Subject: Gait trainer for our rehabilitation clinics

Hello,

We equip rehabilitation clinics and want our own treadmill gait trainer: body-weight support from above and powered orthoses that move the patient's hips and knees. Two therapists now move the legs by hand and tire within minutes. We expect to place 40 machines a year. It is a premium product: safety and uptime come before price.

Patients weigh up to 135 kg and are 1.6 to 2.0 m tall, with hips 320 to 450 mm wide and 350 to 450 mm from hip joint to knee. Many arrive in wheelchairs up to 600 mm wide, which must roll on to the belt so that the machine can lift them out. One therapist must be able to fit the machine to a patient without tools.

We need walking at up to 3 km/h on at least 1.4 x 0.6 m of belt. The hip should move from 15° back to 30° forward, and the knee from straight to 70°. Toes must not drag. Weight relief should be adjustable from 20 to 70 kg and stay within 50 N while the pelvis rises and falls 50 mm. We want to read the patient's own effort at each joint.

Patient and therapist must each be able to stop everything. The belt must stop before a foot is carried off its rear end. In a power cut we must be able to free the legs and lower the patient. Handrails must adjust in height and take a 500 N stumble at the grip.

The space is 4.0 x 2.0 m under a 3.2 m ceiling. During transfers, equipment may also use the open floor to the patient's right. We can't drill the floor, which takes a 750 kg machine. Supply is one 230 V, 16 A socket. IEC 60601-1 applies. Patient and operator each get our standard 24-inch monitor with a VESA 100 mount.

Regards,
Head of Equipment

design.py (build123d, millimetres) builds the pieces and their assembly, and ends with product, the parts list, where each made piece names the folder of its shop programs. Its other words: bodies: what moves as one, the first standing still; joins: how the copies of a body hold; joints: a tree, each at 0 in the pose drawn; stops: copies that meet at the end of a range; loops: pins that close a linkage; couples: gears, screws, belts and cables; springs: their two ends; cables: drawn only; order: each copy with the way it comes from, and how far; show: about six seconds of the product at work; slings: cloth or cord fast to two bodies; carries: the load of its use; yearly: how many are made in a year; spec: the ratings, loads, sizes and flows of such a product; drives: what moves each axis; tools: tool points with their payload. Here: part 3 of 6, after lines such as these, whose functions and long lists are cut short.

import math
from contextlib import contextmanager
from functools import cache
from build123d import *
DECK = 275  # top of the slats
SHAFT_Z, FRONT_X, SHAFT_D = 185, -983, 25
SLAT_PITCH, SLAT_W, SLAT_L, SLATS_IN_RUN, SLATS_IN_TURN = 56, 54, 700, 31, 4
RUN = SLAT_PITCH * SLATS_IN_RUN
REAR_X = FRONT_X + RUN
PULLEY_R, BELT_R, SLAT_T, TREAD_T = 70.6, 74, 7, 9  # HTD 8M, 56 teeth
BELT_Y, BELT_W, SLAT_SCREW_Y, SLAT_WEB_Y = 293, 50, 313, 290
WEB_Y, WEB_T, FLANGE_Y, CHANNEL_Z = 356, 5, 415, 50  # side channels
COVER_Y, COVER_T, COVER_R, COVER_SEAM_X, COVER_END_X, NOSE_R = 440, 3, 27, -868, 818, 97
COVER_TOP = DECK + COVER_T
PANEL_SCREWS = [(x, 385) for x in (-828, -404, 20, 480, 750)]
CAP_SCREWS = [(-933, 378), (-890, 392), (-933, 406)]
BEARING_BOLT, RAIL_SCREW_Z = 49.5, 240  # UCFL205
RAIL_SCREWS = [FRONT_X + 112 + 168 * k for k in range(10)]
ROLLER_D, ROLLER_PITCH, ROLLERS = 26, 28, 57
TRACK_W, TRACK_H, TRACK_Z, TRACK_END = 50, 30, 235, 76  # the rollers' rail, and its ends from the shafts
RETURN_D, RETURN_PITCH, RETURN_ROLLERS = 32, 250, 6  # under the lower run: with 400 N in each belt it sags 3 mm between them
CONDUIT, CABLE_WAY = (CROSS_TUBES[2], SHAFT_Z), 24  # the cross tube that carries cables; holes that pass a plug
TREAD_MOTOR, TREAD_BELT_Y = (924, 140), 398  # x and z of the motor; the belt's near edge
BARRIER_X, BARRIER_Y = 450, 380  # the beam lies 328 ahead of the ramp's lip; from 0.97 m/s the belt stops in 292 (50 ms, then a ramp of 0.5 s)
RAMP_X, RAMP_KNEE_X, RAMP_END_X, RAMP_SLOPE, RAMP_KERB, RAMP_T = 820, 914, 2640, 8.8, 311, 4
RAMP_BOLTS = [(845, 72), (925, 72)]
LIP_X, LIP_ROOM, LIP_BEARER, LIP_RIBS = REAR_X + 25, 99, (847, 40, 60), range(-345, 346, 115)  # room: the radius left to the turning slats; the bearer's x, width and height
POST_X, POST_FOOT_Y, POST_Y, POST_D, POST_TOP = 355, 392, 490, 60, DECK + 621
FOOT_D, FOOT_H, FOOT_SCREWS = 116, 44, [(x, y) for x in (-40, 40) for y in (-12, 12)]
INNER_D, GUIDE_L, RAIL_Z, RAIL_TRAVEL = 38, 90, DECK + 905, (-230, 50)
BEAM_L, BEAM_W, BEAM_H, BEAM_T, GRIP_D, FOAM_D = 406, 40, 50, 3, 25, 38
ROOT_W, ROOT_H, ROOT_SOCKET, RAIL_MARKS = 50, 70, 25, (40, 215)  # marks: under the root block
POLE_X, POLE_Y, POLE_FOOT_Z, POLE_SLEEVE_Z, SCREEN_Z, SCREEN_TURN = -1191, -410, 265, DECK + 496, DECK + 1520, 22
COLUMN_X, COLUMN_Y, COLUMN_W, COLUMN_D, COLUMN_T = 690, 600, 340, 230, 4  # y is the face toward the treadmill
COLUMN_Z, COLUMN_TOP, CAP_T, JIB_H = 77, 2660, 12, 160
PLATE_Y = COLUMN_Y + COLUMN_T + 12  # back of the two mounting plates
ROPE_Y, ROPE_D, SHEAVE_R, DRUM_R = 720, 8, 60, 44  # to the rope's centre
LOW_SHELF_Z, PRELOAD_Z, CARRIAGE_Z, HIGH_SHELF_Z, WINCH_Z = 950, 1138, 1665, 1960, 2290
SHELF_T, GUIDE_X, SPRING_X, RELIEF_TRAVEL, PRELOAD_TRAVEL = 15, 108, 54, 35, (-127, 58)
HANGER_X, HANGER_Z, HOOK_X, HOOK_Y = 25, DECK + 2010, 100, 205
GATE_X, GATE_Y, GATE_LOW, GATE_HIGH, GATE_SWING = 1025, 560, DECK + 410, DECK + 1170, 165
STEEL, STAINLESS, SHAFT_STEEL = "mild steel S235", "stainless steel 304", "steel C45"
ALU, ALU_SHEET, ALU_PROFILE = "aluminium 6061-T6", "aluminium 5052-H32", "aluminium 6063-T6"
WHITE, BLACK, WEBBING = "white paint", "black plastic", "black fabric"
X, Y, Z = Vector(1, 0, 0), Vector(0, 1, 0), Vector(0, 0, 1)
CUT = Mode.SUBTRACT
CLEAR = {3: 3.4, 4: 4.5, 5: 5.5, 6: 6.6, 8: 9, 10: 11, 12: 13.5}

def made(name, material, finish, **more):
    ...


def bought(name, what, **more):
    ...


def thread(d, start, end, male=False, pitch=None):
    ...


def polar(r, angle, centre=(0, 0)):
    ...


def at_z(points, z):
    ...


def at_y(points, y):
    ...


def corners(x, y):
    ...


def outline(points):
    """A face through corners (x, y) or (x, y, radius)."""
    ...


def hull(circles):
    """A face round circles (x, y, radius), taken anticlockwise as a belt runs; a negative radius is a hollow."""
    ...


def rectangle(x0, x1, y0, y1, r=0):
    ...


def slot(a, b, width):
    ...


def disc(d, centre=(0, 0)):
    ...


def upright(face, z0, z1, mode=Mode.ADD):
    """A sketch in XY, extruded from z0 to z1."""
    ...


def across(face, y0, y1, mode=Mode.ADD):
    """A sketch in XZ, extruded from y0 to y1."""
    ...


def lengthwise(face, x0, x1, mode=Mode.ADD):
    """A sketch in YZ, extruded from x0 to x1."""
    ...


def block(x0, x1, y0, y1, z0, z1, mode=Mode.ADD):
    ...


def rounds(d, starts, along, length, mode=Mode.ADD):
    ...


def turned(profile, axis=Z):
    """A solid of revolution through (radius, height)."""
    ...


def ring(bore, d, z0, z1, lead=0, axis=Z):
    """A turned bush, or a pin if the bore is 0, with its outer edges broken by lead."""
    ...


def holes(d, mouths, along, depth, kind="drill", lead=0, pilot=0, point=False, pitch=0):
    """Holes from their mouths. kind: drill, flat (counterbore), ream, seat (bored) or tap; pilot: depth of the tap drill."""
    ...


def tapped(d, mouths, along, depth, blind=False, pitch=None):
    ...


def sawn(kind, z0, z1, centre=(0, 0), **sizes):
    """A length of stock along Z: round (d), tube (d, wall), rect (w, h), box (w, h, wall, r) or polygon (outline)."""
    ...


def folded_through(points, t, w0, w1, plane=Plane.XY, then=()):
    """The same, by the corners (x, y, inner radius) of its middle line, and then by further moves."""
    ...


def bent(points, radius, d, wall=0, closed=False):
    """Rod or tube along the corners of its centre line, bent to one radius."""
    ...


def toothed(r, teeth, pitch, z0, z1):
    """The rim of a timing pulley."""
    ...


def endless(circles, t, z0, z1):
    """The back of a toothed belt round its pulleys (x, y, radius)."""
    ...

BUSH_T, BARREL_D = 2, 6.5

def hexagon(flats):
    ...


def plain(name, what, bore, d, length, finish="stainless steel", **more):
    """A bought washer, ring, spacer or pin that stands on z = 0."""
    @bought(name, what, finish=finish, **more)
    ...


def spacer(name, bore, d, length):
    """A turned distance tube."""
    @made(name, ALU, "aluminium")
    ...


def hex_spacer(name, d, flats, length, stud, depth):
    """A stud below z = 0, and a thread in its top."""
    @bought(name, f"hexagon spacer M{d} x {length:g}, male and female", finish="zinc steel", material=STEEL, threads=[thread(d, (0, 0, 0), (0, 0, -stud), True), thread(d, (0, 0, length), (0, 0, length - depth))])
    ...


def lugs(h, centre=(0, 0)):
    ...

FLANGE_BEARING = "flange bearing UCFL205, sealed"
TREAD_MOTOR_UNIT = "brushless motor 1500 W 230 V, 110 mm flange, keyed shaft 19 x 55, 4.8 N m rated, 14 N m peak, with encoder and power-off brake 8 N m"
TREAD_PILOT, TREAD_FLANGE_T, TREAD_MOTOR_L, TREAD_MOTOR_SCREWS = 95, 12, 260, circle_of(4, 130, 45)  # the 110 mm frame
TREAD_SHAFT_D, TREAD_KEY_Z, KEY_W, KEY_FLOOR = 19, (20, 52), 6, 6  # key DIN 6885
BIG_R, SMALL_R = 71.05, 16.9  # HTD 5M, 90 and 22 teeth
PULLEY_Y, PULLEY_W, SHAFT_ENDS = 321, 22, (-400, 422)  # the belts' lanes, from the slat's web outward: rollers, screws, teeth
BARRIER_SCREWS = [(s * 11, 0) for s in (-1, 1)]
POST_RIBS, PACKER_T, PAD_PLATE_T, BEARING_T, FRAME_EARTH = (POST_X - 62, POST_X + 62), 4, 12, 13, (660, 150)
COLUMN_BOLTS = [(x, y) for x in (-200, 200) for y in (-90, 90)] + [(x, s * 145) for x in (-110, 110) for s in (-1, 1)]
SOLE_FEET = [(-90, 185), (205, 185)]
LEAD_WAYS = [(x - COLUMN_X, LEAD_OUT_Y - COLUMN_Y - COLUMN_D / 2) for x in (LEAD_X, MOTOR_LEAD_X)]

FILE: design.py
@made("Column sole", STEEL, WHITE)
def make_column_sole():
    """Lies on the floor tubes; the origin is the column's centre."""
    with BuildPart() as p:
        upright(rectangle(-295, 235, -170, 215, 15), 0, 15)
        holes(CABLE_WAY + 4, at_z(LEAD_WAYS, 15), -Z, 15)
        tapped(12, at_z(COLUMN_BOLTS + SOLE_FEET, 15), -Z, 15)
    return p.part


@bought("Levelling foot", "levelling foot M12 x 70, pad 50", finish="zinc steel", material=STEEL, threads=[thread(12, (0, 0, 80), (0, 0, 16), True)])
def make_levelling_foot():
    with BuildPart() as p:
        turned([(0, 0), (25, 0), (25, 5), (10, 10), (6, 10), (6, 80), (0, 80)])
        upright(hexagon(16), 9, 16)
    return p.part


ROLLER_Z = SHAFT_Z + PULLEY_R - ROLLER_D / 2
ROLLER_X = [FRONT_X + (RUN - (ROLLERS - 1) * ROLLER_PITCH) / 2 + k * ROLLER_PITCH for k in range(ROLLERS)]


@made("Roller rail", ALU, "aluminium")
def make_roller_rail():
    """Its length runs along Z, from the front shaft. It reaches in under the belt's teeth, and holds the rollers beside the ends of the slats' webs."""
    with BuildPart() as p:
        sawn("rect", TRACK_END, RUN - TRACK_END, w=TRACK_W, h=TRACK_H)
        tapped(8, [(-TRACK_W / 2, ROLLER_Z - TRACK_Z, x - FRONT_X) for x in ROLLER_X], X, 16, True)
        tapped(8, [(TRACK_W / 2, RAIL_SCREW_Z - TRACK_Z, x - FRONT_X) for x in RAIL_SCREWS], -X, 17, True)
    return p.part


@bought("Track roller", f"track roller {ROLLER_D} x 11, sealed, with short stud M8 x 14 and a hexagon socket", finish="steel", grams=48, threads=[thread(8, (0, 0, 0), (0, 0, -14), True)])
def make_track_roller():
    with BuildPart() as p:
        turned([(0, -14), (4, -14), (4, 0), (7, 0), (7, 1.5), (ROLLER_D / 2, 1.5), (ROLLER_D / 2, 12.5), (0, 12.5)])
    return p.part


@bought("Return roller", f"guide roller {RETURN_D} x 16 on a sealed ball bearing, with stud M8 x 18 and a hexagon socket", finish="steel", grams=85, threads=[thread(8, (0, 0, -2), (0, 0, -18), True)])
def make_return_roller():
    """The ends of the lower run's treads roll on it."""
    with BuildPart() as p:
        turned([(0, -18), (4, -18), (4, 0), (8, 0), (8, 7), (RETURN_D / 2, 7), (RETURN_D / 2, 23), (0, 23)])
    return p.part


SHAFT_DIMPLES = (-PULLEY_Y + 10, PULLEY_Y - 10, TREAD_BELT_Y + 11)


@made("Pulley shaft", SHAFT_STEEL, "blackened steel")
def make_pulley_shaft():
    with BuildPart() as p:
        sawn("round", *SHAFT_ENDS, d=SHAFT_D)
        holes(8.2, [(SHAFT_D / 2, 0, z) for z in SHAFT_DIMPLES], -X, 2.7, point=True)
    return p.part


@bought("Slat pulley", "timing pulley HTD 8M, 56 teeth, bore 25, with one flange", finish="aluminium", material=ALU, threads=[thread(8, (25, 0, -10), (11, 0, -10))])
def make_slat_pulley():
    """Its flange bears on the belt's outer edge; the slats tie both belts, so the loop is guided both ways."""
    flange = BELT_Y + BELT_W + 0.3 - PULLEY_Y
    with BuildPart() as p:
        toothed(PULLEY_R, 56, 8, 0, PULLEY_W)
        rounds(116, [(0, 0, 0)], Z, 10, CUT)
        rounds(50, [(0, 0, -20)], Z, 30)
        turned([(58, PULLEY_W), (PULLEY_R - 4, PULLEY_W), (PULLEY_R - 4, flange), (BELT_R - 1, flange), (BELT_R - 1, flange + 2), (58, flange + 2)])
        holes(SHAFT_D, [(0, 0, PULLEY_W)], -Z, PULLEY_W + 20)
        holes(8, [(25, 0, -10)], -X, 25)
    return p.part


@bought("Drive pulley", "timing pulley HTD 5M, 90 teeth, bore 25", finish="aluminium", material=ALU, threads=[thread(8, (30, 0, 11), (11, 0, 11))])
def make_drive_pulley():
    with BuildPart() as p:
        toothed(BIG_R, 90, 5, -1, 23)
        holes(SHAFT_D, [(0, 0, 23)], -Z, 24)
        holes(8, [(BIG_R + 1, 0, 11)], -X, BIG_R)
    return p.part


@bought("Motor pulley", "timing pulley HTD 5M, 22 teeth, bore 19 with keyway 6", finish="steel", material=STEEL, threads=[thread(4, (18, 0, -8), (12.3, 0, -8))])
def make_motor_pulley():
    with BuildPart() as p:
        toothed(SMALL_R, 22, 5, -1, 23)
        rounds(40, [(0, 0, -2.5), (0, 0, 23)], Z, 1.5)
        rounds(36, [(0, 0, -13)], Z, 11)
        block(0, KEY_FLOOR + KEY_W + 0.3, -KEY_W / 2, KEY_W / 2, -13, 25, CUT)
        holes(TREAD_SHAFT_D, [(0, 0, 25)], -Z, 38)
        holes(4, [(18, 0, -8)], -X, 12)
    return p.part


@bought("Motor key", "parallel key DIN 6885 A 6 x 6 x 32", finish="steel", material=SHAFT_STEEL)
def make_motor_key():
    with BuildPart() as p:
        lengthwise(slot((0, TREAD_KEY_Z[0] + KEY_W / 2), (0, TREAD_KEY_Z[1] - KEY_W / 2), KEY_W), KEY_FLOOR, KEY_FLOOR + KEY_W)
    return p.part


@bought("Treadmill drive belt", "toothed belt HTD 650-5M-20", finish="black rubber", material="rubber CR")
def make_treadmill_drive_belt():
    with BuildPart() as p:
        endless([(0, 0, BIG_R), (TREAD_MOTOR[0] - REAR_X, SHAFT_Z - TREAD_MOTOR[1], SMALL_R)], 1.8, 1, 21)
    return p.part


@bought("Treadmill stator", TREAD_MOTOR_UNIT, finish="black paint", grams=7200)
def make_treadmill_stator():
    pilot = TREAD_PILOT / 2
    with BuildPart() as p:
        upright(rectangle(-55, 55, -55, 55, 6), -TREAD_FLANGE_T, 0)
        turned([(0, -TREAD_MOTOR_L), (44, -TREAD_MOTOR_L), (53, 10 - TREAD_MOTOR_L), (53, -TREAD_FLANGE_T), (pilot, -TREAD_FLANGE_T), (pilot, 4), (0, 4)])
        holes(TREAD_SHAFT_D + 0.05, [(0, 0, 4)], -Z, 210)
        holes(61, [(0, 0, -40)], -Z, 130)
        holes(CLEAR[8], at_z(TREAD_MOTOR_SCREWS, 0), -Z, TREAD_FLANGE_T)
    return p.part


@bought("Treadmill rotor", TREAD_MOTOR_UNIT, finish="steel", grams=2100)
def make_treadmill_rotor():
    r = TREAD_SHAFT_D / 2
    with BuildPart() as p:
        turned([(0, -205), (r, -205), (r, -169), (30, -169), (30, -41), (r, -41), (r, 54), (r - 1, 55), (0, 55)])
        add(make_motor_key(), mode=CUT)
    return p.part


@bought("Flange bearing ring", FLANGE_BEARING, finish="steel", grams=110, threads=[thread(5, (17, 0, 30.5), (12, 0, 30.5))])
def make_flange_bearing_ring():
    with BuildPart() as p:
        ring(SHAFT_D, 34, 0, 34)
        holes(5, [(17, 0, 30.5)], -X, 8)
    return p.part


@bought("Flange bearing housing", FLANGE_BEARING, finish="dark grey paint", grams=520)
def make_flange_bearing_housing():
    with BuildPart() as p:
        upright(hull([(0, -BEARING_BOLT, 15.5), (0, 0, 34), (0, BEARING_BOLT, 15.5), (0, 0, 34)]), 0, BEARING_T)
        rounds(62, [(0, 0, 0)], Z, 27)
        holes(34.1, [(0, 0, 27)], -Z, 27)
        holes(16, [(0, s * BEARING_BOLT, BEARING_T) for s in (-1, 1)], -Z, BEARING_T)
    return p.part


@bought("Coach bolt M10x35", "cup head square neck bolt DIN 603 M10x35", finish="zinc steel", material=STEEL, threads=[thread(10, (0, 0, -9), (0, 0, -35), True)])
def make_coach_bolt():
    """Its neck holds it in the web, so that a bearing is loosened from outside."""
    with BuildPart() as p:
        turned([(0, -35), (5, -35), (5, 0), (12, 0), (12, 0.8), (9, 3.4), (4, 5), (0, 5)])
        upright(rectangle(-5.1, 5.1, -5.1, 5.1, 0.5), -6, 0)
    return p.part


def slat_seats():
    """Each slat's x and z on the back of the belts, and the angle of its face from the level."""
    seats = []
    for way, first, far in ((1, FRONT_X, REAR_X), (-1, REAR_X, FRONT_X)):
        seats += [(first + way * (k + 0.5) * SLAT_PITCH, SHAFT_Z + way * BELT_R, 90 - 90 * way) for k in range(SLATS_IN_RUN)]
        for k in range(SLATS_IN_TURN):
            angle = 90 - 90 * way + (k + 0.5) * 180 / SLATS_IN_TURN
            seats.append((*polar(BELT_R, 90 - angle, (far, SHAFT_Z)), angle))
    return seats


BELT_T = BELT_R - PULLEY_R


@cache
def slat_belt(name, side):
    """Made endless, with its cords wound all round; the cross tubes go in after it."""
    @bought(name, f"endless toothed belt HTD 8M x 3920, steel cord, 50 wide with a 22 mm lane of teeth at its {'left' if side < 0 else 'right'} edge, punched for the slats", finish="black rubber", material="rubber CR")
    def make_slat_belt():
        with BuildPart() as p:
            across(slot((0, 0), (RUN, 0), 2 * BELT_R), *sorted((0, side * BELT_W)))
            across(slot((0, 0), (RUN, 0), 2 * PULLEY_R), *sorted((0, side * BELT_W)), CUT)
            with Locations(*[Location((x - FRONT_X, side * (SLAT_SCREW_Y - BELT_Y), z - SHAFT_Z), (0, angle, 0)) for x, z, angle in slat_seats()]):
                Cylinder(BARREL_D / 2 - 0.05, 12, mode=CUT)
        return p.part
    return make_slat_belt


@made("Slat bar", ALU_PROFILE, "black paint")
def make_slat_bar():
    w = SLAT_W / 2
    with BuildPart() as p:
        half = [(7, -32), (7, -28), (1.5, -28), (1.5, 0), (w, 0), (w, SLAT_T)]
        sawn("polygon", -SLAT_L / 2, SLAT_L / 2, outline=half + [(-x, y) for x, y in half[::-1]])
        for s in (-1, 1):
            block(-8, 8, -33, 0, s * SLAT_WEB_Y, s * SLAT_L, CUT)
        holes(CLEAR[5], [(0, 0, s * SLAT_SCREW_Y) for s in (-1, 1)], Y, SLAT_T)
    return p.part


@made("Slat tread", "rubber", "dark grey rubber")
def make_slat_tread():
    w = SLAT_W / 2
    with BuildPart() as p:
        sawn("polygon", -SLAT_L / 2, SLAT_L / 2, outline=[(-w, 0), (w, 0), (w, TREAD_T - 1), (w - 1, TREAD_T), (1 - w, TREAD_T), (-w, TREAD_T - 1)])
        holes(9, [(0, TREAD_T, s * SLAT_SCREW_Y) for s in (-1, 1)], -Y, TREAD_T)  # the slat's screws sink in them
    return p.part


def side_panel(side):
    y, z = side * (COVER_Y - COVER_T / 2), DECK + COVER_T / 2
    folded_through([(side * (SLAT_L / 2 + 4), z), (y, z, COVER_R - COVER_T), (y, CHANNEL_Z + 3)], COVER_T, COVER_SEAM_X + 0.5, COVER_END_X, Plane.YZ)
    block(POST_X - 50.5, POST_X + 50.5, 0, side * (POST_FOOT_Y + 21.5), DECK - 1, COVER_TOP + 1, CUT)  # slides out past the post's packer
    block(BARRIER_X - 17, BARRIER_X + 17, 0, side * (BARRIER_Y + 11), DECK - 1, COVER_TOP + 1, CUT)
    holes(6.2, [(x, side * w, COVER_TOP) for x, w in PANEL_SCREWS], -Z, COVER_T)


@made("Left side panel", ALU_SHEET, WHITE)
def make_left_side_panel():
    with BuildPart() as p:
        side_panel(-1)
    return p.part


@made("Right side panel", ALU_SHEET, WHITE)
def make_right_side_panel():
    with BuildPart() as p:
        side_panel(1)
    return p.part


def nose_cap(side):
    """The rounded front of a side cover; the origin is on the front shaft's axis."""
    seam, top, low = COVER_SEAM_X - FRONT_X, COVER_TOP - SHAFT_Z, CHANNEL_Z + 3 - SHAFT_Z
    with BuildPart() as p:
        for inset, mode in ((0, Mode.ADD), (COVER_T, CUT)):
            with BuildPart(mode=mode) as skin:
                across(outline([(seam + inset, low - inset), (seam + inset, top - inset), (inset - NOSE_R, top - inset, NOSE_R - inset), (inset - NOSE_R, low - inset)]), SLAT_L / 2 + 4 - inset, COVER_Y - inset)
                rim = skin.faces().sort_by(Axis.Y)[-1].edges()
                fillet([e for e in rim if e.center().X < seam - 1 and e.center().Z > low + 1], COVER_R - inset)
        rounds(CLEAR[5], [(x - FRONT_X, y, top - 5) for x, y in CAP_SCREWS], Z, 6, CUT)
        if side < 0:
            lengthwise(slot((390, low), (390, low + 28), 14), -NOSE_R - 1, 5 - NOSE_R, CUT)  # for the screen's cable
            mirror(about=Plane.XZ, mode=Mode.REPLACE)
    return p.part


@made("Left nose cap", "PA12", WHITE)
def make_left_nose_cap():
    return nose_cap(-1)


@made("Right nose cap", "PA12", WHITE)
def make_right_nose_cap():
    return nose_cap(1)


# ================================================================ ramp: welded aluminium; the origin is on the floor at its head
RAMP_FALL, RAMP_FLAT = math.tan(math.radians(RAMP_SLOPE)), RAMP_KNEE_X - RAMP_X


def ramp_height(x, top):
    return top - (x - RAMP_FLAT) * RAMP_FALL


@made("Ramp cheek", ALU_SHEET, WHITE)
def make_ramp_cheek():
    end, soffit = RAMP_END_X - RAMP_X, RAMP_KERB - 88
    with BuildPart() as p:
        across(outline([(0, 0, 3), (135, 0, 3), (120, ramp_height(120, soffit), 5), (RAMP_FLAT + soffit / RAMP_FALL, 0), (end, 0, 3), (end, ramp_height(end, RAMP_KERB), 5), (RAMP_FLAT, RAMP_KERB, 32), (0, RAMP_KERB, 3)]), 0, RAMP_T)
        for x in (298, 690, 1082):
            across(rectangle(-45, 45, -11, 11, 6).moved(Location((x, ramp_height(x, RAMP_KERB - 52)), -RAMP_SLOPE)), 0, RAMP_T, CUT)
        holes(CLEAR[8], [(x - RAMP_X, 0, z) for x, z in RAMP_BOLTS], Y, RAMP_T)
    return p.part


@made("Ramp deck", ALU_SHEET, WHITE)
def make_ramp_deck():
    """Its lip reaches over the turning slats, and leaves under 7 mm there."""
    z = COVER_TOP + RAMP_T / 2
    with BuildPart() as p:
        folded_through([(LIP_X - RAMP_X, z), (RAMP_FLAT, z, 6), (RAMP_FLAT + (z - 3) / RAMP_FALL, 3)], RAMP_T, RAMP_T - COVER_Y, COVER_Y - RAMP_T, Plane.XZ)
    return p.part


@made("Lip rib", ALU_SHEET, WHITE)
def make_lip_rib():
    """Props the deck's lip from the lip bearer, round the turning slats; the origin is on the rear shaft's axis."""
    x, top = LIP_BEARER[0] - REAR_X, COVER_TOP - SHAFT_Z
    with BuildPart() as p:
        across(rectangle(40, x, top - 52, top), -RAMP_T / 2, RAMP_T / 2)
        across(disc(2 * LIP_ROOM), -RAMP_T / 2, RAMP_T / 2, CUT)
    return p.part


@made("Ramp guard", ALU_SHEET, WHITE)
def make_ramp_guard():
    """Shuts motor, belt and slats off from the open sides of the ramp."""
    y = COVER_Y - RAMP_T - 1.5
    with BuildPart() as p:
        folded_through([(117, -y), (173, -y, 3), (173, y, 3), (117, y)], 3, 8, 256)
    return p.part


@made("Kerb trim", "rubber", "grey rubber")
def make_kerb_trim():
    end = RAMP_END_X - RAMP_X - 6
    with BuildPart() as p:
        folded_through([(4, RAMP_KERB + 3), (RAMP_FLAT + 0.24, RAMP_KERB + 3, 32), (end, ramp_height(end - 0.24, RAMP_KERB + 3))], 6, -5, 5, Plane.XZ)
    return p.part


@bought("Light barrier", "safety light barrier 24 V, single beam, self-testing, two contacts in the receiver; one end", finish="light grey plastic", grams=20)
def make_light_barrier():
    with BuildPart() as p:
        upright(rectangle(-16, 16, -10, 10, 2), 0, 15)
        rounds(9, [(0, -10, 9)], -Y, 2)
        holes(CLEAR[3], at_z(BARRIER_SCREWS, 15), -Z, 15)
    return p.part


# ================================================================ posts, handrails and pole
SOCKET_DEPTH, CLAMP_DROP, POLE_DROPS, CRANK_Z = 34, 32, (82, 355), (72, 196)  # drops: under the top of post or sleeve
RAIL_KEY_W, RAIL_KEY_H, RAIL_KEY_L, KEY_DROP, KEY_DEPTH = 12, 8, 80, 45, 5  # the feather key, its middle under the top of the post, and its depth in the rail tube
KEY_SCREWS, KEY_REACH, KEY_FACE = (-20, 20), (RAIL_KEY_L - RAIL_KEY_W) / 2, INNER_D / 2 - KEY_DEPTH
POST_BASE = DECK + PACKER_T + FOOT_H - SOCKET_DEPTH
RAIL_KEYWAY_W, RAIL_KEYWAY_R = RAIL_KEY_W + 0.04, KEY_FACE + RAIL_KEY_H + 0.02
INNER_Z = (POST_TOP - 158, RAIL_Z - ROOT_H / 2 + ROOT_SOCKET)

MARK_Z, MARK_W, MARK_D = [INNER_Z[1] - INNER_Z[0] - ROOT_SOCKET - drop for drop in RAIL_MARKS], 1.2, INNER_D - 0.6
HOLDER_SCREWS, BUTTON_SCREWS, GRIP_BOLTS, TONGUE_H = (20, 60), [(-105, s * 18) for s in (-1, 1)], (-110, -93), BEAM_H / 2 - BEAM_T - 0.2
BOSS_SCREWS = [(s * 18, 39.5, -14) for s in (-1, 1)]
GRIP_PATH = [(-82, 0, 0), (-235, 0, 0), (-275, 272, 0)]
GRIP_RISE, STOP_BUTTON = 20, "emergency stop button in a box, 90 mm mushroom, latching, 2 NC contacts"


def tube_foot():
    with BuildPart() as p:
        turned([(0, 0), (FOOT_D / 2 - 0.5, 0), (FOOT_D / 2, 0.5), (FOOT_D / 2, 26), (POST_D / 2 + 9, FOOT_H), (POST_D / 2 + 0.6, FOOT_H), (POST_D / 2 + 0.1, FOOT_H - 0.5), (POST_D / 2 + 0.1, FOOT_H - SOCKET_DEPTH), (0, FOOT_H - SOCKET_DEPTH)])
        holes(CABLE_WAY, [(0, 0, FOOT_H - SOCKET_DEPTH)], -Z, FOOT_H - SOCKET_DEPTH)
        tapped(8, at_z(FOOT_SCREWS, 0), Z, 16, True)
    return p.part


@made("Post foot", STEEL, WHITE)
def make_post_foot():
    return tube_foot()


@made("Pole foot", STAINLESS, "stainless steel")
def make_pole_foot():
    return tube_foot()


@made("Cranked post", STEEL, WHITE)
def make_cranked_post():
    """Cranked outward along Y, from the floor of its foot."""
    out, top = POST_Y - POST_FOOT_Y, POST_TOP - POST_BASE
    with BuildPart() as p:
        bent([(0, 0, 0), (0, 0, CRANK_Z[0]), (0, out, CRANK_Z[1]), (0, out, top)], 90, POST_D, 3)
        holes(11, [(0, out + POST_D / 2, top - CLAMP_DROP)], -Y, 6)
        holes(CLEAR[5], [(0, out - POST_D / 2, top - KEY_DROP + z) for z in KEY_SCREWS], Y, 5)
    return p.part


@made("Key sleeve", STEEL, WHITE)
def make_key_sleeve():
    """Welded into the post's top; it guides the greased rail tube, and the flanks of its keyway, toward +x, take the key's load."""
    r = POST_D / 2
    with BuildPart() as p:
        turned([(INNER_D / 2 + 0.1, -GUIDE_L), (r - 4, -GUIDE_L), (r - 3.2, 1 - GUIDE_L), (r - 3.2, 0), (r, 0), (r, 3), (r - 1, 4), (INNER_D / 2 + 0.1, 4)])
        block(0, RAIL_KEYWAY_R, -RAIL_KEYWAY_W / 2, RAIL_KEYWAY_W / 2, -GUIDE_L, 4, CUT)
        holes(11, [(3 - r, 0, -CLAMP_DROP)], X, 11)
        holes(CLEAR[5], [(r - 3, 0, z - KEY_DROP) for z in KEY_SCREWS], -X, 9)
    return p.part


@bought("Rail key", f"feather key DIN 6885 A {RAIL_KEY_W} x {RAIL_KEY_H} x {RAIL_KEY_L}, with two holes M5", finish="steel", material=SHAFT_STEEL,
        threads=[thread(5, (RAIL_KEY_H, 0, z), (0, 0, z)) for z in KEY_SCREWS])
def make_rail_key():
    with BuildPart() as p:
        lengthwise(slot((0, -KEY_REACH), (0, KEY_REACH), RAIL_KEY_W), 0, RAIL_KEY_H)
        holes(5, [(RAIL_KEY_H, 0, z) for z in KEY_SCREWS], -X, RAIL_KEY_H)
    return p.part


@made("Clamp boss", STEEL, WHITE)
def make_clamp_boss():
    with BuildPart() as p:
        upright(rectangle(-18, 18, 20, 48, 4), -26, 26)
        rounds(POST_D, [(0, 0, -26)], Z, 52, CUT)
        tapped(10, [(0, 48, 0)], -Y, 20)
        for spot, way in zip(BOSS_SCREWS, (X, -X)):
            tapped(8, [spot], way, 11, True)
    return p.part


@made("Guide sleeve", "acetal (POM)", "white plastic")
def make_guide_sleeve():
    r = POST_D / 2
    with BuildPart() as p:
        turned([(INNER_D / 2 + 0.1, -GUIDE_L), (r - 4, -GUIDE_L), (r - 3.1, 1 - GUIDE_L), (r - 3.1, 0), (r, 0), (r, 3), (r - 1, 4), (INNER_D / 2 + 0.1, 4)])
        holes(CLEAR[5], [(0, 3 - r, -POLE_DROPS[0])], Y, 11)
    return p.part


@made("Pole bush", "acetal (POM)", "white plastic")
def make_pole_bush():  # pressed on the pole, and pinned by the lower screw
    bore, r = INNER_D / 2 - 0.04, POST_D / 2 - 3.2
    with BuildPart() as p:
        turned([(bore, -15), (r - 1, -15), (r, -14), (r, 14), (r - 1, 15), (bore + 0.8, 15), (bore, 13.5)])
        holes(CLEAR[5], [(0, 3 - POST_D / 2, 0)], Y, 11)
    return p.part


@made("Rail tube", STAINLESS, "stainless steel")
def make_rail_tube():
    """Slides in the post; the key in its keyway keeps it from turning, and stops it both ways."""
    with BuildPart() as p:
        sawn("tube", 0, INNER_Z[1] - INNER_Z[0], d=INNER_D, wall=8)
        ends = [(0, POST_TOP - KEY_DROP + end - travel - INNER_Z[0]) for end, travel in zip((KEY_REACH, -KEY_REACH), RAIL_TRAVEL)]
        across(slot(*ends, RAIL_KEYWAY_W), -INNER_D, 0.4 - KEY_FACE, CUT)
        for z in MARK_Z:
            upright(disc(INNER_D + 2) - disc(MARK_D), z, z + MARK_W, CUT)
    return p.part


@made("Rail beam", STEEL, WHITE)
def make_rail_beam():
    """Along Z, from its front end."""
    with BuildPart() as p:
        sawn("box", 0, BEAM_L, w=BEAM_W, h=BEAM_H, wall=BEAM_T, r=5)
        holes(CLEAR[8], [(0, -BEAM_H / 2, z) for z in HOLDER_SCREWS], Y, BEAM_T)
    return p.part


@made("Rail root", STEEL, WHITE)
def make_rail_root():
    """A solid corner: the rail tube stands in its socket, and the beam is welded all round to its front."""
    with BuildPart() as p:
        upright(rectangle(-ROOT_W / 2, ROOT_W / 2, -ROOT_W / 2, ROOT_W / 2, 3), -ROOT_H / 2, ROOT_H / 2)
        holes(INNER_D + 0.2, [(0, 0, -ROOT_H / 2)], Z, ROOT_SOCKET, "flat")
        holes(16, [(0, 0, ROOT_SOCKET - ROOT_H / 2)], Z, 22, point=True)  # for the stop button's cable
        holes(16, [(-ROOT_W / 2, 0, 4)], X, ROOT_W / 2, point=True)
    return p.part


@made("Grip holder", ALU, "aluminium")
def make_grip_holder():
    """Its tongue lies in the beam, whose front end is the origin."""
    h = TONGUE_H
    with BuildPart() as p:
        across(outline([(80, -h, 4), (80, h, 4), (-8, h, 1), (-8, 14, 5.5), (-80, 14, 5.5), (-80, 28, 1), (-130, 28, 3), (-130, -h, 12), (-80, -h, 1), (-80, -15, 5.5), (-8, -15, 5.5), (-8, -h, 1)]), -15.5, 15.5)
        across(outline([(-80, 28, 1), (-130, 28, 3), (-130, -h, 12), (-80, -h, 1)]), -24, 24)
        holes(GRIP_D + 0.1, [(-130, 0, 0)], X, 130 + GRIP_PATH[0][0], point=True)
        holes(8, [(80, 0, 6)], -X, 98, point=True)
        holes(9, [(-18, 0, 14)], -Z, 13, point=True)
        tapped(8, [(x, 0, -h) for x in HOLDER_SCREWS], Z, 15, True)
        holes(8.1, [(x, 0, -h) for x in GRIP_BOLTS], Z, 14)
        tapped(8, [(x, 0, 28) for x in GRIP_BOLTS], -Z, 19)
        holes(CLEAR[4], at_z(BUTTON_SCREWS, 28), -Z, 28 + h)
    return p.part


def grip_bar(side):
    """It rises toward the patient; two cross bolts keep it from turning."""
    x, reach, _ = GRIP_PATH[2]
    y, z = polar(reach, GRIP_RISE)
    with BuildPart() as p:
        bent([*GRIP_PATH[:2], (x, -side * y, z)], 60, GRIP_D)
        holes(8.1, [(bolt, 0, GRIP_D / 2) for bolt in GRIP_BOLTS], -Z, GRIP_D)
    return p.part


@made("Left grip bar", STAINLESS, "stainless steel")
def make_left_grip_bar():
    return grip_bar(-1)


@made("Right grip bar", STAINLESS, "stainless steel")
def make_right_grip_bar():
    return grip_bar(1)


@bought("Foam grip", "foam rubber grip 25 x 38, closed end", finish="black rubber", material="foam")
def make_foam_grip():
    end, way = Vector(GRIP_PATH[2]), (Vector(GRIP_PATH[2]) - Vector(GRIP_PATH[1])).normalized()
    with BuildPart() as p:
        bent([(-160, 0, 0), *GRIP_PATH[1:]], 60, FOAM_D, (FOAM_D - GRIP_D) / 2)
        with Locations(Plane(end, z_dir=way)):
            Cone(FOAM_D / 2, FOAM_D / 2 - 5, 7, align=(Align.CENTER, Align.CENTER, Align.MIN))
    return p.part


@bought("Stop box", STOP_BUTTON, finish=BLACK, grams=120, threads=[thread(4, (0, y, 0), (0, y, 12)) for _, y in BUTTON_SCREWS])
def make_stop_box():
    with BuildPart() as p:
        upright(rectangle(-42, 42, -42, 42, 6), 0, 26)
        holes(4, [(0, y, 0) for _, y in BUTTON_SCREWS], Z, 12)
    return p.part


@bought("Stop lid", STOP_BUTTON, finish="#f2b705 plastic", grams=80)
def make_stop_lid():
    with BuildPart() as p:
        upright(rectangle(-42, 42, -42, 42, 6), 0, 22)
        turned([(0, 22), (39, 22), (37, 42), (0, 42)])
    return p.part


@bought("Stop mushroom", STOP_BUTTON, finish="#d8262c plastic", grams=50)
def make_stop_mushroom():
    with BuildPart() as p:
        turned([(0, 0), (45, 0), (45, 4), (30, 27, 30), (0, 29)])
    return p.part


@made("Pedestal", STEEL, WHITE)
def make_pedestal():
    with BuildPart() as p:
        sawn("box", 0, POLE_FOOT_Z - CHANNEL_Z - 12, w=120, h=120, wall=4, r=12)
        holes(CABLE_WAY, [(60, 20, 22)], -X, 4)
        holes(70, [(0, 60, 130)], -Y, 4)  # for the key to the foot's screws
    return p.part


@made("Pedestal plate", STEEL, WHITE)
def make_pedestal_plate():
    with BuildPart() as p:
        upright(rectangle(-60, 60, -60, 60, 12), 0, 6)
        holes(CLEAR[8], at_z(FOOT_SCREWS, 0), Z, 6)
        holes(CABLE_WAY + 6, [(0, 0, 0)], Z, 6)
    return p.part


POLE_BASE = POLE_FOOT_Z + FOOT_H - SOCKET_DEPTH
POLE_Z, POLE_WALL, VESA = (POLE_SLEEVE_Z - POLE_DROPS[1] - 25, SCREEN_Z + 60), 5, corners(50, 50)  # VESA 100


@made("Pole sleeve", STAINLESS, WHITE)
def make_pole_sleeve():
    top = POLE_SLEEVE_Z - POLE_BASE
    with BuildPart() as p:
        sawn("tube", 0, top, d=POST_D, wall=3)
        holes(CLEAR[5], [(0, -POST_D / 2, top - drop) for drop in POLE_DROPS], Y, 5)
    return p.part


@bought("Pole cap", "ribbed tube plug for 38 x 5", finish="black rubber", material="rubber")
def make_pole_cap():
    r, rib = INNER_D / 2, INNER_D / 2 - POLE_WALL + 0.5
    with BuildPart() as p:
        turned([(0, -12), (rib - 2, -12), (rib - 2, 0), (r, 0), (r - 1, 3), (0, 3)])
        rounds(2 * rib, [(0, 0, z) for z in (-11, -7.5, -4)], Z, 1.5)
    return p.part


@made("Pole", STAINLESS, "stainless steel")
def make_pole():
    with BuildPart() as p:
        sawn("tube", 0, POLE_Z[1] - POLE_Z[0], d=INNER_D, wall=POLE_WALL)
        tapped(5, [(0, -INNER_D / 2, POLE_SLEEVE_Z - drop - POLE_Z[0]) for drop in POLE_DROPS], Y, POLE_WALL + 1)
        holes(22, [(0, -INNER_D / 2, SCREEN_Z - 150 - POLE_Z[0])], Y, 12)
    return p.part


@made("Screen plate", STAINLESS, "stainless steel")
def make_screen_plate():
    with BuildPart() as p:
        upright(rectangle(-62, 62, -62, 62, 10), 0, 3)
        holes(CLEAR[4], at_z(VESA, 0), Z, 3)
    return p.part


@bought("Screen", "touch monitor 24 inch 24 V 25 W, VESA 100", finish=BLACK, grams=3400, threads=[thread(4, (x, y, 0), (x, y, 10)) for x, y in VESA])
def make_screen():
    with BuildPart() as p:
        upright(rectangle(-170, 170, -110, 110, 20), 0, 22)
        upright(rectangle(-275, 275, -165, 165, 6), 22, 40)
        block(-265, 265, -150, 155, 39, 40, CUT)
        holes(4, at_z(VESA, 0), Z, 10)
    return p.part


# ================================================================ column and overhead arm: the origin is the column's centre
COLUMN_H, COLUMN_MID = COLUMN_TOP - COLUMN_Z, COLUMN_Y + COLUMN_D / 2
ELECTRICS_Z, ELECTRICS_T, UNLOADER_Z, PLATE_W = (110, 858), 4, (860, 2390), 260
MOUNT_BARS, MOUNT_X = (125, 345, 848, 880, 985, 1915, 2020, 2215, 2365), 85  # for the electrics, and on each side of both shelves and the winch
ELECTRICS_SCREWS, UNLOADER_SCREWS = ([(s * MOUNT_X, z) for s in (-1, 1) for z in bars] for bars in (MOUNT_BARS[:3], MOUNT_BARS[3:]))
INLET_Y, INLET_Z, INLET_SCREW, HOSE_Y, HOSE_Z, DESK_Z = 65, 310, 23, 65, GATE_LOW - 90, 1230
DESK_HOSES, LATCH_LEAD = [(20, 560), (20, 430)], (-10, GATE_HIGH + 60)  # y and z of their ways into the column
RELEASE, RELEASE_SCREWS = (70, 1620), [(0, s * 19) for s in (-1, 1)]  # y and z of the handle
DESK_SCREWS, DESK_STOP, DESK_RESET = [(x, z) for x in (-125, 125) for z in (30, 170)], (-165, 235), (-75, 255)
DOOR_SEAMS, DOOR_T = (790, 1730), 3  # over the column's foot, as the screws are
LOW_DOOR_SCREWS, HIGH_DOOR_SCREWS, WINCH_DOOR_SCREWS = ([(s * (COLUMN_W / 2 - 20), z) for s in (-1, 1) for z in rows]
                                                        for rows in ((50, 400, 755), (825, *(DESK_Z - COLUMN_Z + z for _, z in DESK_SCREWS[:2]), 1700), (1760, 2140, 2520)))
DOOR_SCREWS = LOW_DOOR_SCREWS + HIGH_DOOR_SCREWS + WINCH_DOOR_SCREWS
COLUMN_EARTH, DOOR_EARTHS, PLATE_EARTH = (-80, 300), [(-110, z) for z in (250, 860, 1800)], (-114, 308)
ROPE_UP = (SHEAVE_R, ROPE_Y - COLUMN_MID)
JIB_ANGLE = math.degrees(math.atan2(-ROPE_Y, HANGER_X - COLUMN_X - SHEAVE_R))
JIB_L = math.hypot(ROPE_Y, HANGER_X - COLUMN_X - SHEAVE_R)
JIB = Location((*ROPE_UP, 0), JIB_ANGLE)  # x runs from the rising rope to the hanging one
JIB_BOLTS, JIB_LEAD = corners(130, 80) + [(60, -80), (-20, 80)], (110, -25)
JIB_T, JIB_WEB_Y, JIB_SHEAVE_Z, CORD = 8, 30, 85, (460, 92)
GUARD_D, GUARD_R = 8, SHEAVE_R + 10.5  # two pins lie 1.5 over the rims of each sheave, and keep a slack rope in its groove
GUARD_PINS = [polar(GUARD_R, angle, (x, JIB_SHEAVE_Z)) for x, angles in ((SHEAVE_R, (130, 175)), (JIB_L - SHEAVE_R, (5, 50))) for angle in angles]
BALANCER = Location((*CORD, 0), 90)
LOAD_PIN = Plane((JIB_L - SHEAVE_R, 0, JIB_SHEAVE_Z), X + Z, Y).location  # its x lies against the pull of the rope's two falls
KEEPER_T, KEEPER_EDGE, KEEPER_SCREWS = 4, 3.6, [(19, s * 15) for s in (-1, 1)]
HOOD_PILLARS = [(250, -90), (250, 90), (880, -65), (880, 65)]


def on_jib(points):
    return [tuple((JIB * Pos(x, y)).position)[:2] for x, y in points]


@made("Column", STEEL, WHITE)
def make_column():
    """A C section, open to the outside."""
    x, y = COLUMN_W / 2 - COLUMN_T / 2, COLUMN_D / 2 - COLUMN_T / 2
    with BuildPart() as p:
        folded_through([(30 - x, y), (-x, y, 6), (-x, -y, 6), (x, -y, 6), (x, y, 6), (x - 30, y)], COLUMN_T, 0, COLUMN_H)
        tapped(4, at_y(DOOR_SCREWS, COLUMN_D / 2), -Y, COLUMN_T)
        lengthwise(rectangle(INLET_Y - 18, INLET_Y + 18, INLET_Z - COLUMN_Z - 34, INLET_Z - COLUMN_Z + 34, 3), x - 3, x + 3, CUT)
        tapped(3, [(COLUMN_W / 2, INLET_Y + s * INLET_SCREW, INLET_Z - COLUMN_Z) for s in (-1, 1)], -X, COLUMN_T)
        holes(28, [(COLUMN_W / 2, HOSE_Y, HOSE_Z - COLUMN_Z)], -X, COLUMN_T)
        holes(28, [(-COLUMN_W / 2, y, z - COLUMN_Z) for y, z in DESK_HOSES], X, COLUMN_T)
        holes(15, [(COLUMN_W / 2, y, z - COLUMN_Z) for y, z in (LATCH_LEAD, RELEASE)], -X, COLUMN_T)
        tapped(4, [(COLUMN_W / 2, RELEASE[0], RELEASE[1] + z - COLUMN_Z) for _, z in RELEASE_SCREWS], -X, COLUMN_T)
        holes(CLEAR[6], [(-COLUMN_W / 2, *COLUMN_EARTH)], X, COLUMN_T)
    return p.part


def column_door(z0, z1, vents, screws, bolts):
    """Air comes in at the lower door and leaves by the winch door."""
    with BuildPart() as p:
        across(rectangle(10 - COLUMN_W / 2, COLUMN_W / 2 - 10, z0, z1, 8), 0, DOOR_T)
        for z in vents:
            across(slot((-90, z), (90, z), 6), 0, DOOR_T, CUT)
        holes(5.6, at_y(screws, 0), Y, DOOR_T)
        holes(CLEAR[6], at_y(bolts, 0), Y, DOOR_T)
    return p.part


@made("Lower door", ALU_SHEET, WHITE)
def make_lower_door():
    return column_door(12, DOOR_SEAMS[0] - 1.5, range(90, 186, 16), LOW_DOOR_SCREWS, DOOR_EARTHS[:1])


@made("Upper door", ALU_SHEET, WHITE)
def make_upper_door():
    return column_door(DOOR_SEAMS[0] + 1.5, DOOR_SEAMS[1] - 1.5, (), HIGH_DOOR_SCREWS, [DOOR_EARTHS[1]] + [(x, DESK_Z - COLUMN_Z + z) for x, z in DESK_SCREWS])


@made("Winch door", ALU_SHEET, WHITE)
def make_winch_door():
    """Opens on rope, winch and moving sheave, while the desk stays on."""
    return column_door(DOOR_SEAMS[1] + 1.5, COLUMN_H - 12, range(2350, 2446, 16), WINCH_DOOR_SCREWS, DOOR_EARTHS[2:])


@made("Column flange", STEEL, WHITE)
def make_column_flange():
    with BuildPart() as p:
        upright(rectangle(-225, 225, -170, 165, 15), 0, 12)
        holes(CLEAR[12], at_z(COLUMN_BOLTS, 0), Z, 12)
        holes(CABLE_WAY, at_z(LEAD_WAYS[:1], 0), Z, 12)
        tapped(20, at_z(LEAD_WAYS[1:], 12), -Z, 12, pitch=1.5)
    return p.part


@made("Column cap", STEEL, WHITE)
def make_column_cap():
    with BuildPart() as p:
        upright(rectangle(-COLUMN_W / 2, COLUMN_W / 2, -COLUMN_D / 2, COLUMN_D / 2, 10), 0, CAP_T)
        holes(36, at_z([ROPE_UP], 0), Z, CAP_T)
        holes(12, at_z([JIB_LEAD], 0), Z, CAP_T)
        tapped(12, at_z(JIB_BOLTS, 0), Z, CAP_T)
    return p.part


@made("Mount bar", STEEL, WHITE)
def make_mount_bar():
    with BuildPart() as p:
        sawn("rect", -PLATE_W / 2, PLATE_W / 2, w=12, h=30)
        tapped(8, [(6, 0, s * MOUNT_X) for s in (-1, 1)], -X, 12)
    return p.part


def jib_corners(inset):
    """The arm's outline: the column's three outer corners and the two of its nose."""
    x, y = COLUMN_W / 2 - inset, COLUMN_D / 2 - inset
    nose = on_jib([(JIB_L + 70 - inset, inset - 100), (JIB_L + 70 - inset, 100 - inset)])
    return [(x, y, 12 - inset), (-x, y, 12 - inset), (*nose[0], 60 - inset), (*nose[1], 60 - inset), (x, -y, 12 - inset)]


@made("Arm plate", STEEL, WHITE)
def make_arm_plate():
    with BuildPart() as p:
        upright(outline(jib_corners(0)), 0, JIB_T)
        holes(CLEAR[12], at_z(JIB_BOLTS, 0), Z, JIB_T)
        holes(36, at_z([ROPE_UP] + on_jib([(JIB_L, 0), CORD]), 0), Z, JIB_T)
        tapped(8, at_z(on_jib(HOOD_PILLARS), 0), Z, JIB_T)
        tapped(4, [(JIB * BALANCER * Pos(*q)).position for q in lugs(90)], Z, JIB_T)
        holes(12, at_z([JIB_LEAD], 0), Z, JIB_T)
    return p.part


@made("Arm web", STEEL, WHITE)
def make_arm_web():
    with BuildPart() as p:
        across(outline([(-90, 0), (JIB_L + 30, 0), (JIB_L + 30, JIB_H - 8, 20), (-90, JIB_H - 8, 20)]), -JIB_T / 2, JIB_T / 2)
        holes(12.5, [(SHEAVE_R, -JIB_T / 2, JIB_SHEAVE_Z)], Y, JIB_T)
        holes(12, [(JIB_L - SHEAVE_R, -JIB_T / 2, JIB_SHEAVE_Z)], Y, JIB_T, "ream")
        holes(GUARD_D, at_y(GUARD_PINS, -JIB_T / 2), Y, JIB_T, "ream")
        tapped(6, [(LOAD_PIN * Pos(x, y, JIB_T / 2)).position for x, y in KEEPER_SCREWS], -Y, JIB_T)
    return p.part


def hood_side(points):
    with BuildPart() as p:
        folded_through(points, 2, 0, JIB_H)
    return p.part


def hood_halves():
    """The hood's skirt parts in the middle of the nose and in the middle of the column's outer face."""
    back, far, nose_far, nose_near, near = [(x, y, r - 1) for x, y, r in jib_corners(1)]
    seams = on_jib([(JIB_L + 69, -0.25), (JIB_L + 69, 0.25)])
    return [(-0.25, far[1]), far, nose_far, seams[0]], [seams[1], nose_near, near, back, (0.25, back[1])]


@made("Far hood side", ALU_SHEET, WHITE)
def make_far_hood_side():
    return hood_side(hood_halves()[0])


@made("Near hood side", ALU_SHEET, WHITE)
def make_near_hood_side():
    return hood_side(hood_halves()[1])


@made("Hood top", ALU_SHEET, WHITE)
def make_hood_top():
    with BuildPart() as p:
        upright(outline(jib_corners(0)), 0, 2)
        holes(CLEAR[8], at_z(on_jib(HOOD_PILLARS), 0), Z, 2)
    return p.part


make_hood_pillar = hex_spacer("Hood pillar", 8, 13, JIB_H, JIB_T, 16)


@bought("Rope grommet", "rubber grommet for a 36 mm hole", finish="black rubber", material="rubber EPDM")
def make_rope_grommet():
    with BuildPart() as p:
        turned([(9, -5), (22, -5), (26, -2), (26, 0), (18, 0), (18, JIB_T), (20, JIB_T), (18, JIB_T + 2), (9, JIB_T + 2)])
    return p.part


@bought("Cord fairlead", "trumpet fairlead for 4 mm cord, polyurethane 95 Shore A, with a ribbed push-in shank for a 36 mm hole", finish="black rubber", material="rubber")
def make_cord_fairlead():
    """The cord follows the gate round, and leaves over the bell's radius."""
    with BuildPart() as p:
        turned([(3, JIB_T), (3, -9, 15), (26, -9, 3), (26, 0), (18.25, 0), (18.25, JIB_T - 1), (17.5, JIB_T)])
    return p.part


SHEAVE = "rope sheave 120 for 8 mm rope, with sealed ball bearing"
make_sheave_spacer = spacer("Sheave spacer", 12.2, 22, JIB_WEB_Y - JIB_T / 2 - 13)
make_load_pin_spacer = spacer("Load pin spacer", 12.2, 22, JIB_WEB_Y - JIB_T / 2 - 13.3)  # leaves the sheave end play
make_sheave_ring = plain("Sheave ring", SHEAVE, 12.05, 24, 26, "steel", grams=50)


@bought("Sheave", SHEAVE, finish="black plastic", grams=260)
def make_sheave():
    root = SHEAVE_R - ROPE_D / 2 - 0.2
    with BuildPart() as p:
        turned([(12.05, -11), (SHEAVE_R + 5, -11), (SHEAVE_R + 5, -7), (root, -4.5, 4), (root, 4.5, 4), (SHEAVE_R + 5, 7), (SHEAVE_R + 5, 11), (12.05, 11)])
    return p.part


@bought("Load pin", "strain gauge load pin 12 x 72, 5 kN, 4-20 mA, with keeper slot", finish="stainless steel", grams=130)
def make_load_pin():
    """It floats in the webs, unclamped, so that all of the sheave's load passes its gauges."""
    with BuildPart() as p:
        turned([(0, -72), (5.2, -72), (5.98, -71), (5.98, 6), (11, 6), (11, 24), (0, 24)])
        block(KEEPER_EDGE - 0.1, 7, -7, 7, -0.1, KEEPER_T + 0.2, CUT)
    return p.part


@made("Load pin keeper", STEEL, "zinc steel")
def make_load_pin_keeper():
    """Lies in the pin's slot: it holds the pin in, and turns its measuring direction to the rope's pull."""
    with BuildPart() as p:
        upright(rectangle(KEEPER_EDGE, 27, -23, 23, 2), 0, KEEPER_T)
        holes(CLEAR[6], at_z(KEEPER_SCREWS, 0), Z, KEEPER_T)
    return p.part


# ================================================================ weight support: the origin is the rope's plane at the column's middle
SHELF_BACK = PLATE_Y + 6 - ROPE_Y
SHELF_SCREWS, WINCH_X = (-90, 0, 90), DRUM_R - SHEAVE_R
GUIDE_L_ROD, SPRING_GAP = HIGH_SHELF_Z - LOW_SHELF_Z - SHELF_T, CARRIAGE_Z - PRELOAD_Z - SHELF_T
WINCH_UNIT = ("hoist gear motor 48 V 250 W, helical bevel (not self-locking), 80 N m rated, with power-off brake 100 N m and its hand release, "
              "centrifugal lowering brake for 0.1 m/s, multi-turn absolute encoder and geared limit switch for both ends")
PRELOAD_UNIT = "screw jack 48 V 60 W, 2 kN, with gear motor, multi-turn absolute encoder, limit switches, thrust bearings, lead screw Tr16x4 and bronze flange nut"
PUSHER_UNIT = "electric cylinder 48 V 400 W, ball screw, 1500 N peak, stroke 90, with power-off brake 3 kN, absolute encoder and limit switches"
RELEASE_UNIT, RELEASE_PULL = "emergency release: red pull handle with return spring and Bowden cable, 30 mm pull", 30
BUFFER_H = 10
FOUR_60, FOUR_WINCH, FORK_SCREWS, FORK_H, COLLAR_H = corners(22, 22), corners(42, 42), corners(30, 19), 150, 11


@made("Unloader plate", STEEL, WHITE)
def make_unloader_plate():
    with BuildPart() as p:
        across(rectangle(-PLATE_W / 2, PLATE_W / 2, *UNLOADER_Z, 10), 0, 6)
        for z0, z1 in ((1030, 1430), (1470, 1870)):
            across(rectangle(-80, 80, z0, z1, 30), 0, 6, CUT)
        holes(CLEAR[8], at_y(UNLOADER_SCREWS, 0) + [(x, 0, z + SHELF_T / 2) for x in SHELF_SCREWS for z in (LOW_SHELF_Z, HIGH_SHELF_Z)], Y, 6)
        holes(CLEAR[8], [(WINCH_X + x, 0, WINCH_Z + z) for x, z in FOUR_WINCH], Y, 6)
    return p.part


def shelf():
    upright(outline([(-125, SHELF_BACK, 2), (125, SHELF_BACK, 2), (125, 42, 15), (-125, 42, 15)]), 0, SHELF_T)
    holes(CLEAR[8], [(s * GUIDE_X, 0, SHELF_T) for s in (-1, 1)], -Z, SHELF_T)
    tapped(8, [(x, SHELF_BACK, SHELF_T / 2) for x in SHELF_SCREWS], Y, 14, True)


@made("Lower shelf", ALU, "aluminium")
def make_lower_shelf():
    with BuildPart() as p:
        shelf()
        holes(49, [(0, 0, SHELF_T)], -Z, SHELF_T, "flat")
        holes(CLEAR[6], at_z(FOUR_60, SHELF_T), -Z, SHELF_T)
    return p.part


@made("Upper shelf", ALU, "aluminium")
def make_upper_shelf():
    """The relief cylinder slides out of its slot toward the door."""
    with BuildPart() as p:
        shelf()
        upright(slot((0, 0), (0, 60), 20), 0, SHELF_T, CUT)
        holes(36, [(s * SHEAVE_R, 0, SHELF_T) for s in (-1, 1)], -Z, SHELF_T, "flat")
        holes(CLEAR[6], at_z(FOUR_60, SHELF_T), -Z, SHELF_T)
    return p.part


@bought("Guide rod", f"hardened ground shaft 16 x {GUIDE_L_ROD}, ends tapped M8", finish="chrome", material="hardened shaft steel",
        threads=[thread(8, (0, 0, 0), (0, 0, 20)), thread(8, (0, 0, GUIDE_L_ROD), (0, 0, GUIDE_L_ROD - 20))])
def make_guide_rod():
    with BuildPart() as p:
        ring(0, 15.96, 0, GUIDE_L_ROD, 0.5)
        holes(8, [(0, 0, 0)], Z, 20)
        holes(8, [(0, 0, GUIDE_L_ROD)], -Z, 20)
    return p.part


@bought("Stop collar", "clamp collar 16 x 32 x 11, one piece", finish="blackened steel", material=SHAFT_STEEL, threads=[thread(4, (12, -0.6, COLLAR_H / 2), (12, -9, COLLAR_H / 2))])
def make_stop_collar():
    with BuildPart() as p:
        ring(16, 32, 0, COLLAR_H)
        block(0, 17, -0.6, 0.6, 0, COLLAR_H, CUT)
        for d, y, depth in ((7.4, 16, 12), (4.3, 4, 4), (4, 0, 16)):
            holes(d, [(12, y, COLLAR_H / 2)], -Y, depth)
    return p.part


@made("Stop tube", ALU, "aluminium")
def make_stop_tube():
    """Backs an upper collar against the shelf, so that no friction carries the patient."""
    with BuildPart() as p:
        sawn("tube", 0, HIGH_SHELF_Z - CARRIAGE_Z - SHELF_T - RELIEF_TRAVEL - BUFFER_H - COLLAR_H, d=25, wall=4)
    return p.part


make_stop_buffer = plain("Stop buffer", f"polyurethane buffer ring 16.5 x 32 x {BUFFER_H}, 90 Shore A", 16.5, 32, BUFFER_H, "black rubber", material="TPU")


def carriage():
    upright(rectangle(-125, 125, -30, 30, 15), 0, SHELF_T)
    holes(20, [(s * GUIDE_X, 0, SHELF_T) for s in (-1, 1)], -Z, SHELF_T, "ream", 0.5)
    for s in (-1, 1):  # the springs' plugs slide in from the door's side
        upright(slot((s * SPRING_X, 0), (s * SPRING_X, 40), CLEAR[10]), 0, SHELF_T, CUT)


@made("Preload carriage", ALU, "aluminium")
def make_preload_carriage():
    with BuildPart() as p:
        carriage()
        holes(22.1, [(0, 0, SHELF_T)], -Z, SHELF_T)
        tapped(5, [(0, s * 18, SHELF_T) for s in (-1, 1)], -Z, SHELF_T)
    return p.part


@made("Sheave carriage", ALU, "aluminium")
def make_sheave_carriage():
    with BuildPart() as p:
        carriage()
        holes(CLEAR[6], at_z(FORK_SCREWS, SHELF_T), -Z, SHELF_T)
    return p.part


@made("Sheave cheek", ALU, "aluminium")
def make_sheave_cheek():
    with BuildPart() as p:
        across(rectangle(-38, 38, 0, FORK_H, 2), -6, 6)
        holes(12.1, [(0, 6, FORK_H / 2)], -Y, 12)
        for z, way in ((0, Z), (FORK_H, -Z)):
            tapped(6, [(x, 0, z) for x, y in FORK_SCREWS if y > 0], way, 12, True)
    return p.part


@made("Sheave bridge", ALU, "aluminium")
def make_sheave_bridge():
    """Brings the cylinder's force into line with rope and springs."""
    with BuildPart() as p:
        upright(rectangle(-38, 38, -25, 25, 4), 0, SHELF_T)
        holes(CLEAR[6], at_z(FORK_SCREWS, SHELF_T), -Z, SHELF_T)
        tapped(10, [(0, 0, SHELF_T)], -Z, SHELF_T)
    return p.part


SPRING_SEAT, SPRING_WIRE, SPRING_D, SPRING_COILS, SPRING_FREE = 59.5, 7, 66, 34, 294  # the seat: the length of a plug's neck; the free length counts four more coils on each plug
SPRING_L = SPRING_GAP - 2 * SPRING_SEAT
PLUG_STUD = 32  # through carriage, washer and nut


@bought("Spring plug", "screwed-in end plug for extension spring 7 x 66, grooved for 4 coils, with neck 59.5 and stud M10x32", finish="zinc steel", material=STEEL, threads=[thread(10, (0, 0, 0), (0, 0, -PLUG_STUD), True)])
def make_spring_plug():
    """Its stud slides into a carriage's open slot, with washer and nut already on it."""
    r, top = SPRING_D / 2 - SPRING_WIRE - 0.1, SPRING_SEAT + 4 * SPRING_WIRE
    with BuildPart() as p:
        turned([(0, -PLUG_STUD), (5, -PLUG_STUD), (5, 0), (11.5, 0), (11.5, SPRING_SEAT), (r, SPRING_SEAT), (r, top), (0, top)])
        upright(hexagon(24), 0, 10)
    return p.part


@made("Relief spring", "spring steel", "blackened steel")
def make_relief_spring():
    """3.4 N/mm, with 34 free coils and 4 more on each end plug. It is stretched from 6 to 261 mm: at most 890 N, and 460 MPa in the coils."""
    with BuildPart() as p:
        ring(SPRING_D - 2 * SPRING_WIRE, SPRING_D, 0, SPRING_L)
    return p.part


PRELOAD_ENDS = [PRELOAD_Z - LOW_SHELF_Z + travel + face for travel, face in zip(PRELOAD_TRAVEL, (-6, SHELF_T))]  # the screw's two shoulders


@bought("Preload screw", PRELOAD_UNIT, finish="steel", grams=520, threads=[thread(16, *[(0, 0, z) for z in PRELOAD_ENDS], True, 4)])
def make_preload_screw():
    low, high = PRELOAD_ENDS
    with BuildPart() as p:
        turned([(0, -49), (6, -49), (6, 2), (13, 2), (13, low), (8, low), (8, high), (10.5, high), (10.5, high + 8), (0, high + 8)])
    return p.part


@bought("Preload nut", PRELOAD_UNIT, finish="bronze", grams=90, threads=[thread(16, (0, 0, 6), (0, 0, -SHELF_T), pitch=4)])
def make_preload_nut():
    with BuildPart() as p:
        turned([(8, -SHELF_T), (11, -SHELF_T), (11, 0), (24, 0), (24, 6), (8, 6)])
        holes(CLEAR[5], [(0, s * 18, 6) for s in (-1, 1)], -Z, 6)
    return p.part


@bought("Preload motor", PRELOAD_UNIT, finish="black paint", grams=1300, threads=[thread(6, (x, y, 0), (x, y, -12)) for x, y in FOUR_60])
def make_preload_motor():
    with BuildPart() as p:
        upright(rectangle(-30, 30, -30, 30, 5), -55, 0)
        ring(0, 54, -150, -55, 3)
        holes(12.05, [(0, 0, 0)], -Z, 50)
        holes(6, at_z(FOUR_60, 0), -Z, 12)
    return p.part


PUSH_L = HIGH_SHELF_Z - CARRIAGE_Z - FORK_H - SHELF_T


@bought("Relief cylinder", PUSHER_UNIT, finish="black paint", grams=2500, threads=[thread(6, (x, y, 0), (x, y, 12)) for x, y in FOUR_60])
def make_relief_cylinder():
    with BuildPart() as p:
        upright(rectangle(-30, 30, -30, 30, 6), 0, 245)
        holes(16.05, [(0, 0, 0)], Z, 135)
        holes(20.1, [(0, 0, 35)], Z, 100)
        holes(6, at_z(FOUR_60, 0), Z, 12)
    return p.part


@bought("Relief cylinder rod", PUSHER_UNIT, finish="chrome", grams=350, threads=[thread(10, (0, 0, -PUSH_L), (0, 0, -PUSH_L - 14), True)])
def make_relief_cylinder_rod():
    with BuildPart() as p:
        turned([(0, -PUSH_L - 14), (5, -PUSH_L - 14), (5, -PUSH_L), (8, -PUSH_L), (8, 80), (10, 80), (10, 90), (0, 90)])
    return p.part


@bought("Winch motor", WINCH_UNIT, finish="dark grey paint", grams=7500, threads=[thread(8, (x, y, 0), (x, y, 14)) for x, y in FOUR_WINCH])
def make_winch_motor():
    with BuildPart() as p:
        upright(rectangle(-52, 52, -52, 52, 8), 0, 66)
        rounds(62, [(-21, 52, 33)], Y, 170)
        block(-29, -13, 200, 216, 60, 84)  # the brake's release lever
        block(52, 96, -26, 26, 8, 58)  # the limit switch
        holes(20.05, [(0, 0, 66)], -Z, 60)
        holes(8, at_z(FOUR_WINCH, 0), Z, 14)
    return p.part


@bought("Winch shaft", WINCH_UNIT, finish="steel", grams=320)
def make_winch_shaft():
    with BuildPart() as p:
        ring(0, 20, 7, 166, 0.5)
        holes(8, [(10, 0, 157)], -X, 20)
    return p.part


@bought("Release guide", RELEASE_UNIT, finish="zinc steel", material=STEEL)
def make_release_guide():
    with BuildPart() as p:
        upright(slot(*RELEASE_SCREWS, 22), 0, 4)
        ring(0, 14, -48, 0)
        holes(6.1, [(0, 0, 4)], -Z, 49)
        holes(CLEAR[4], at_z(RELEASE_SCREWS, 4), -Z, 4)
    return p.part


@bought("Release handle", RELEASE_UNIT, finish="#d8262c plastic", material="PA6")
def make_release_handle():
    """While it is pulled, the winch's brake is off and the patient sinks on the lowering brake; it needs no power."""
    with BuildPart() as p:
        turned([(0, -44), (3, -44), (3, 4), (8, 4), (8, 36), (0, 36)])
        lengthwise(slot((0, 34), (0, 40), 16), -42, 42)
    return p.part


@made("Winch drum", ALU, "aluminium")
def make_winch_drum():
    r = DRUM_R - ROPE_D / 2
    with BuildPart() as p:
        turned([(0, 0), (52, 0), (52, 5), (r, 5), (r, 75), (52, 75), (52, 80), (20, 80), (20, 98), (0, 98)])
        holes(20, [(0, 0, 98)], -Z, 98, "ream", 0.5)
        holes(8, [(20, 0, 89)], -X, 40, "ream")
        holes(8.5, [(0, 45, 80)], -Z, 5)
    return p.part
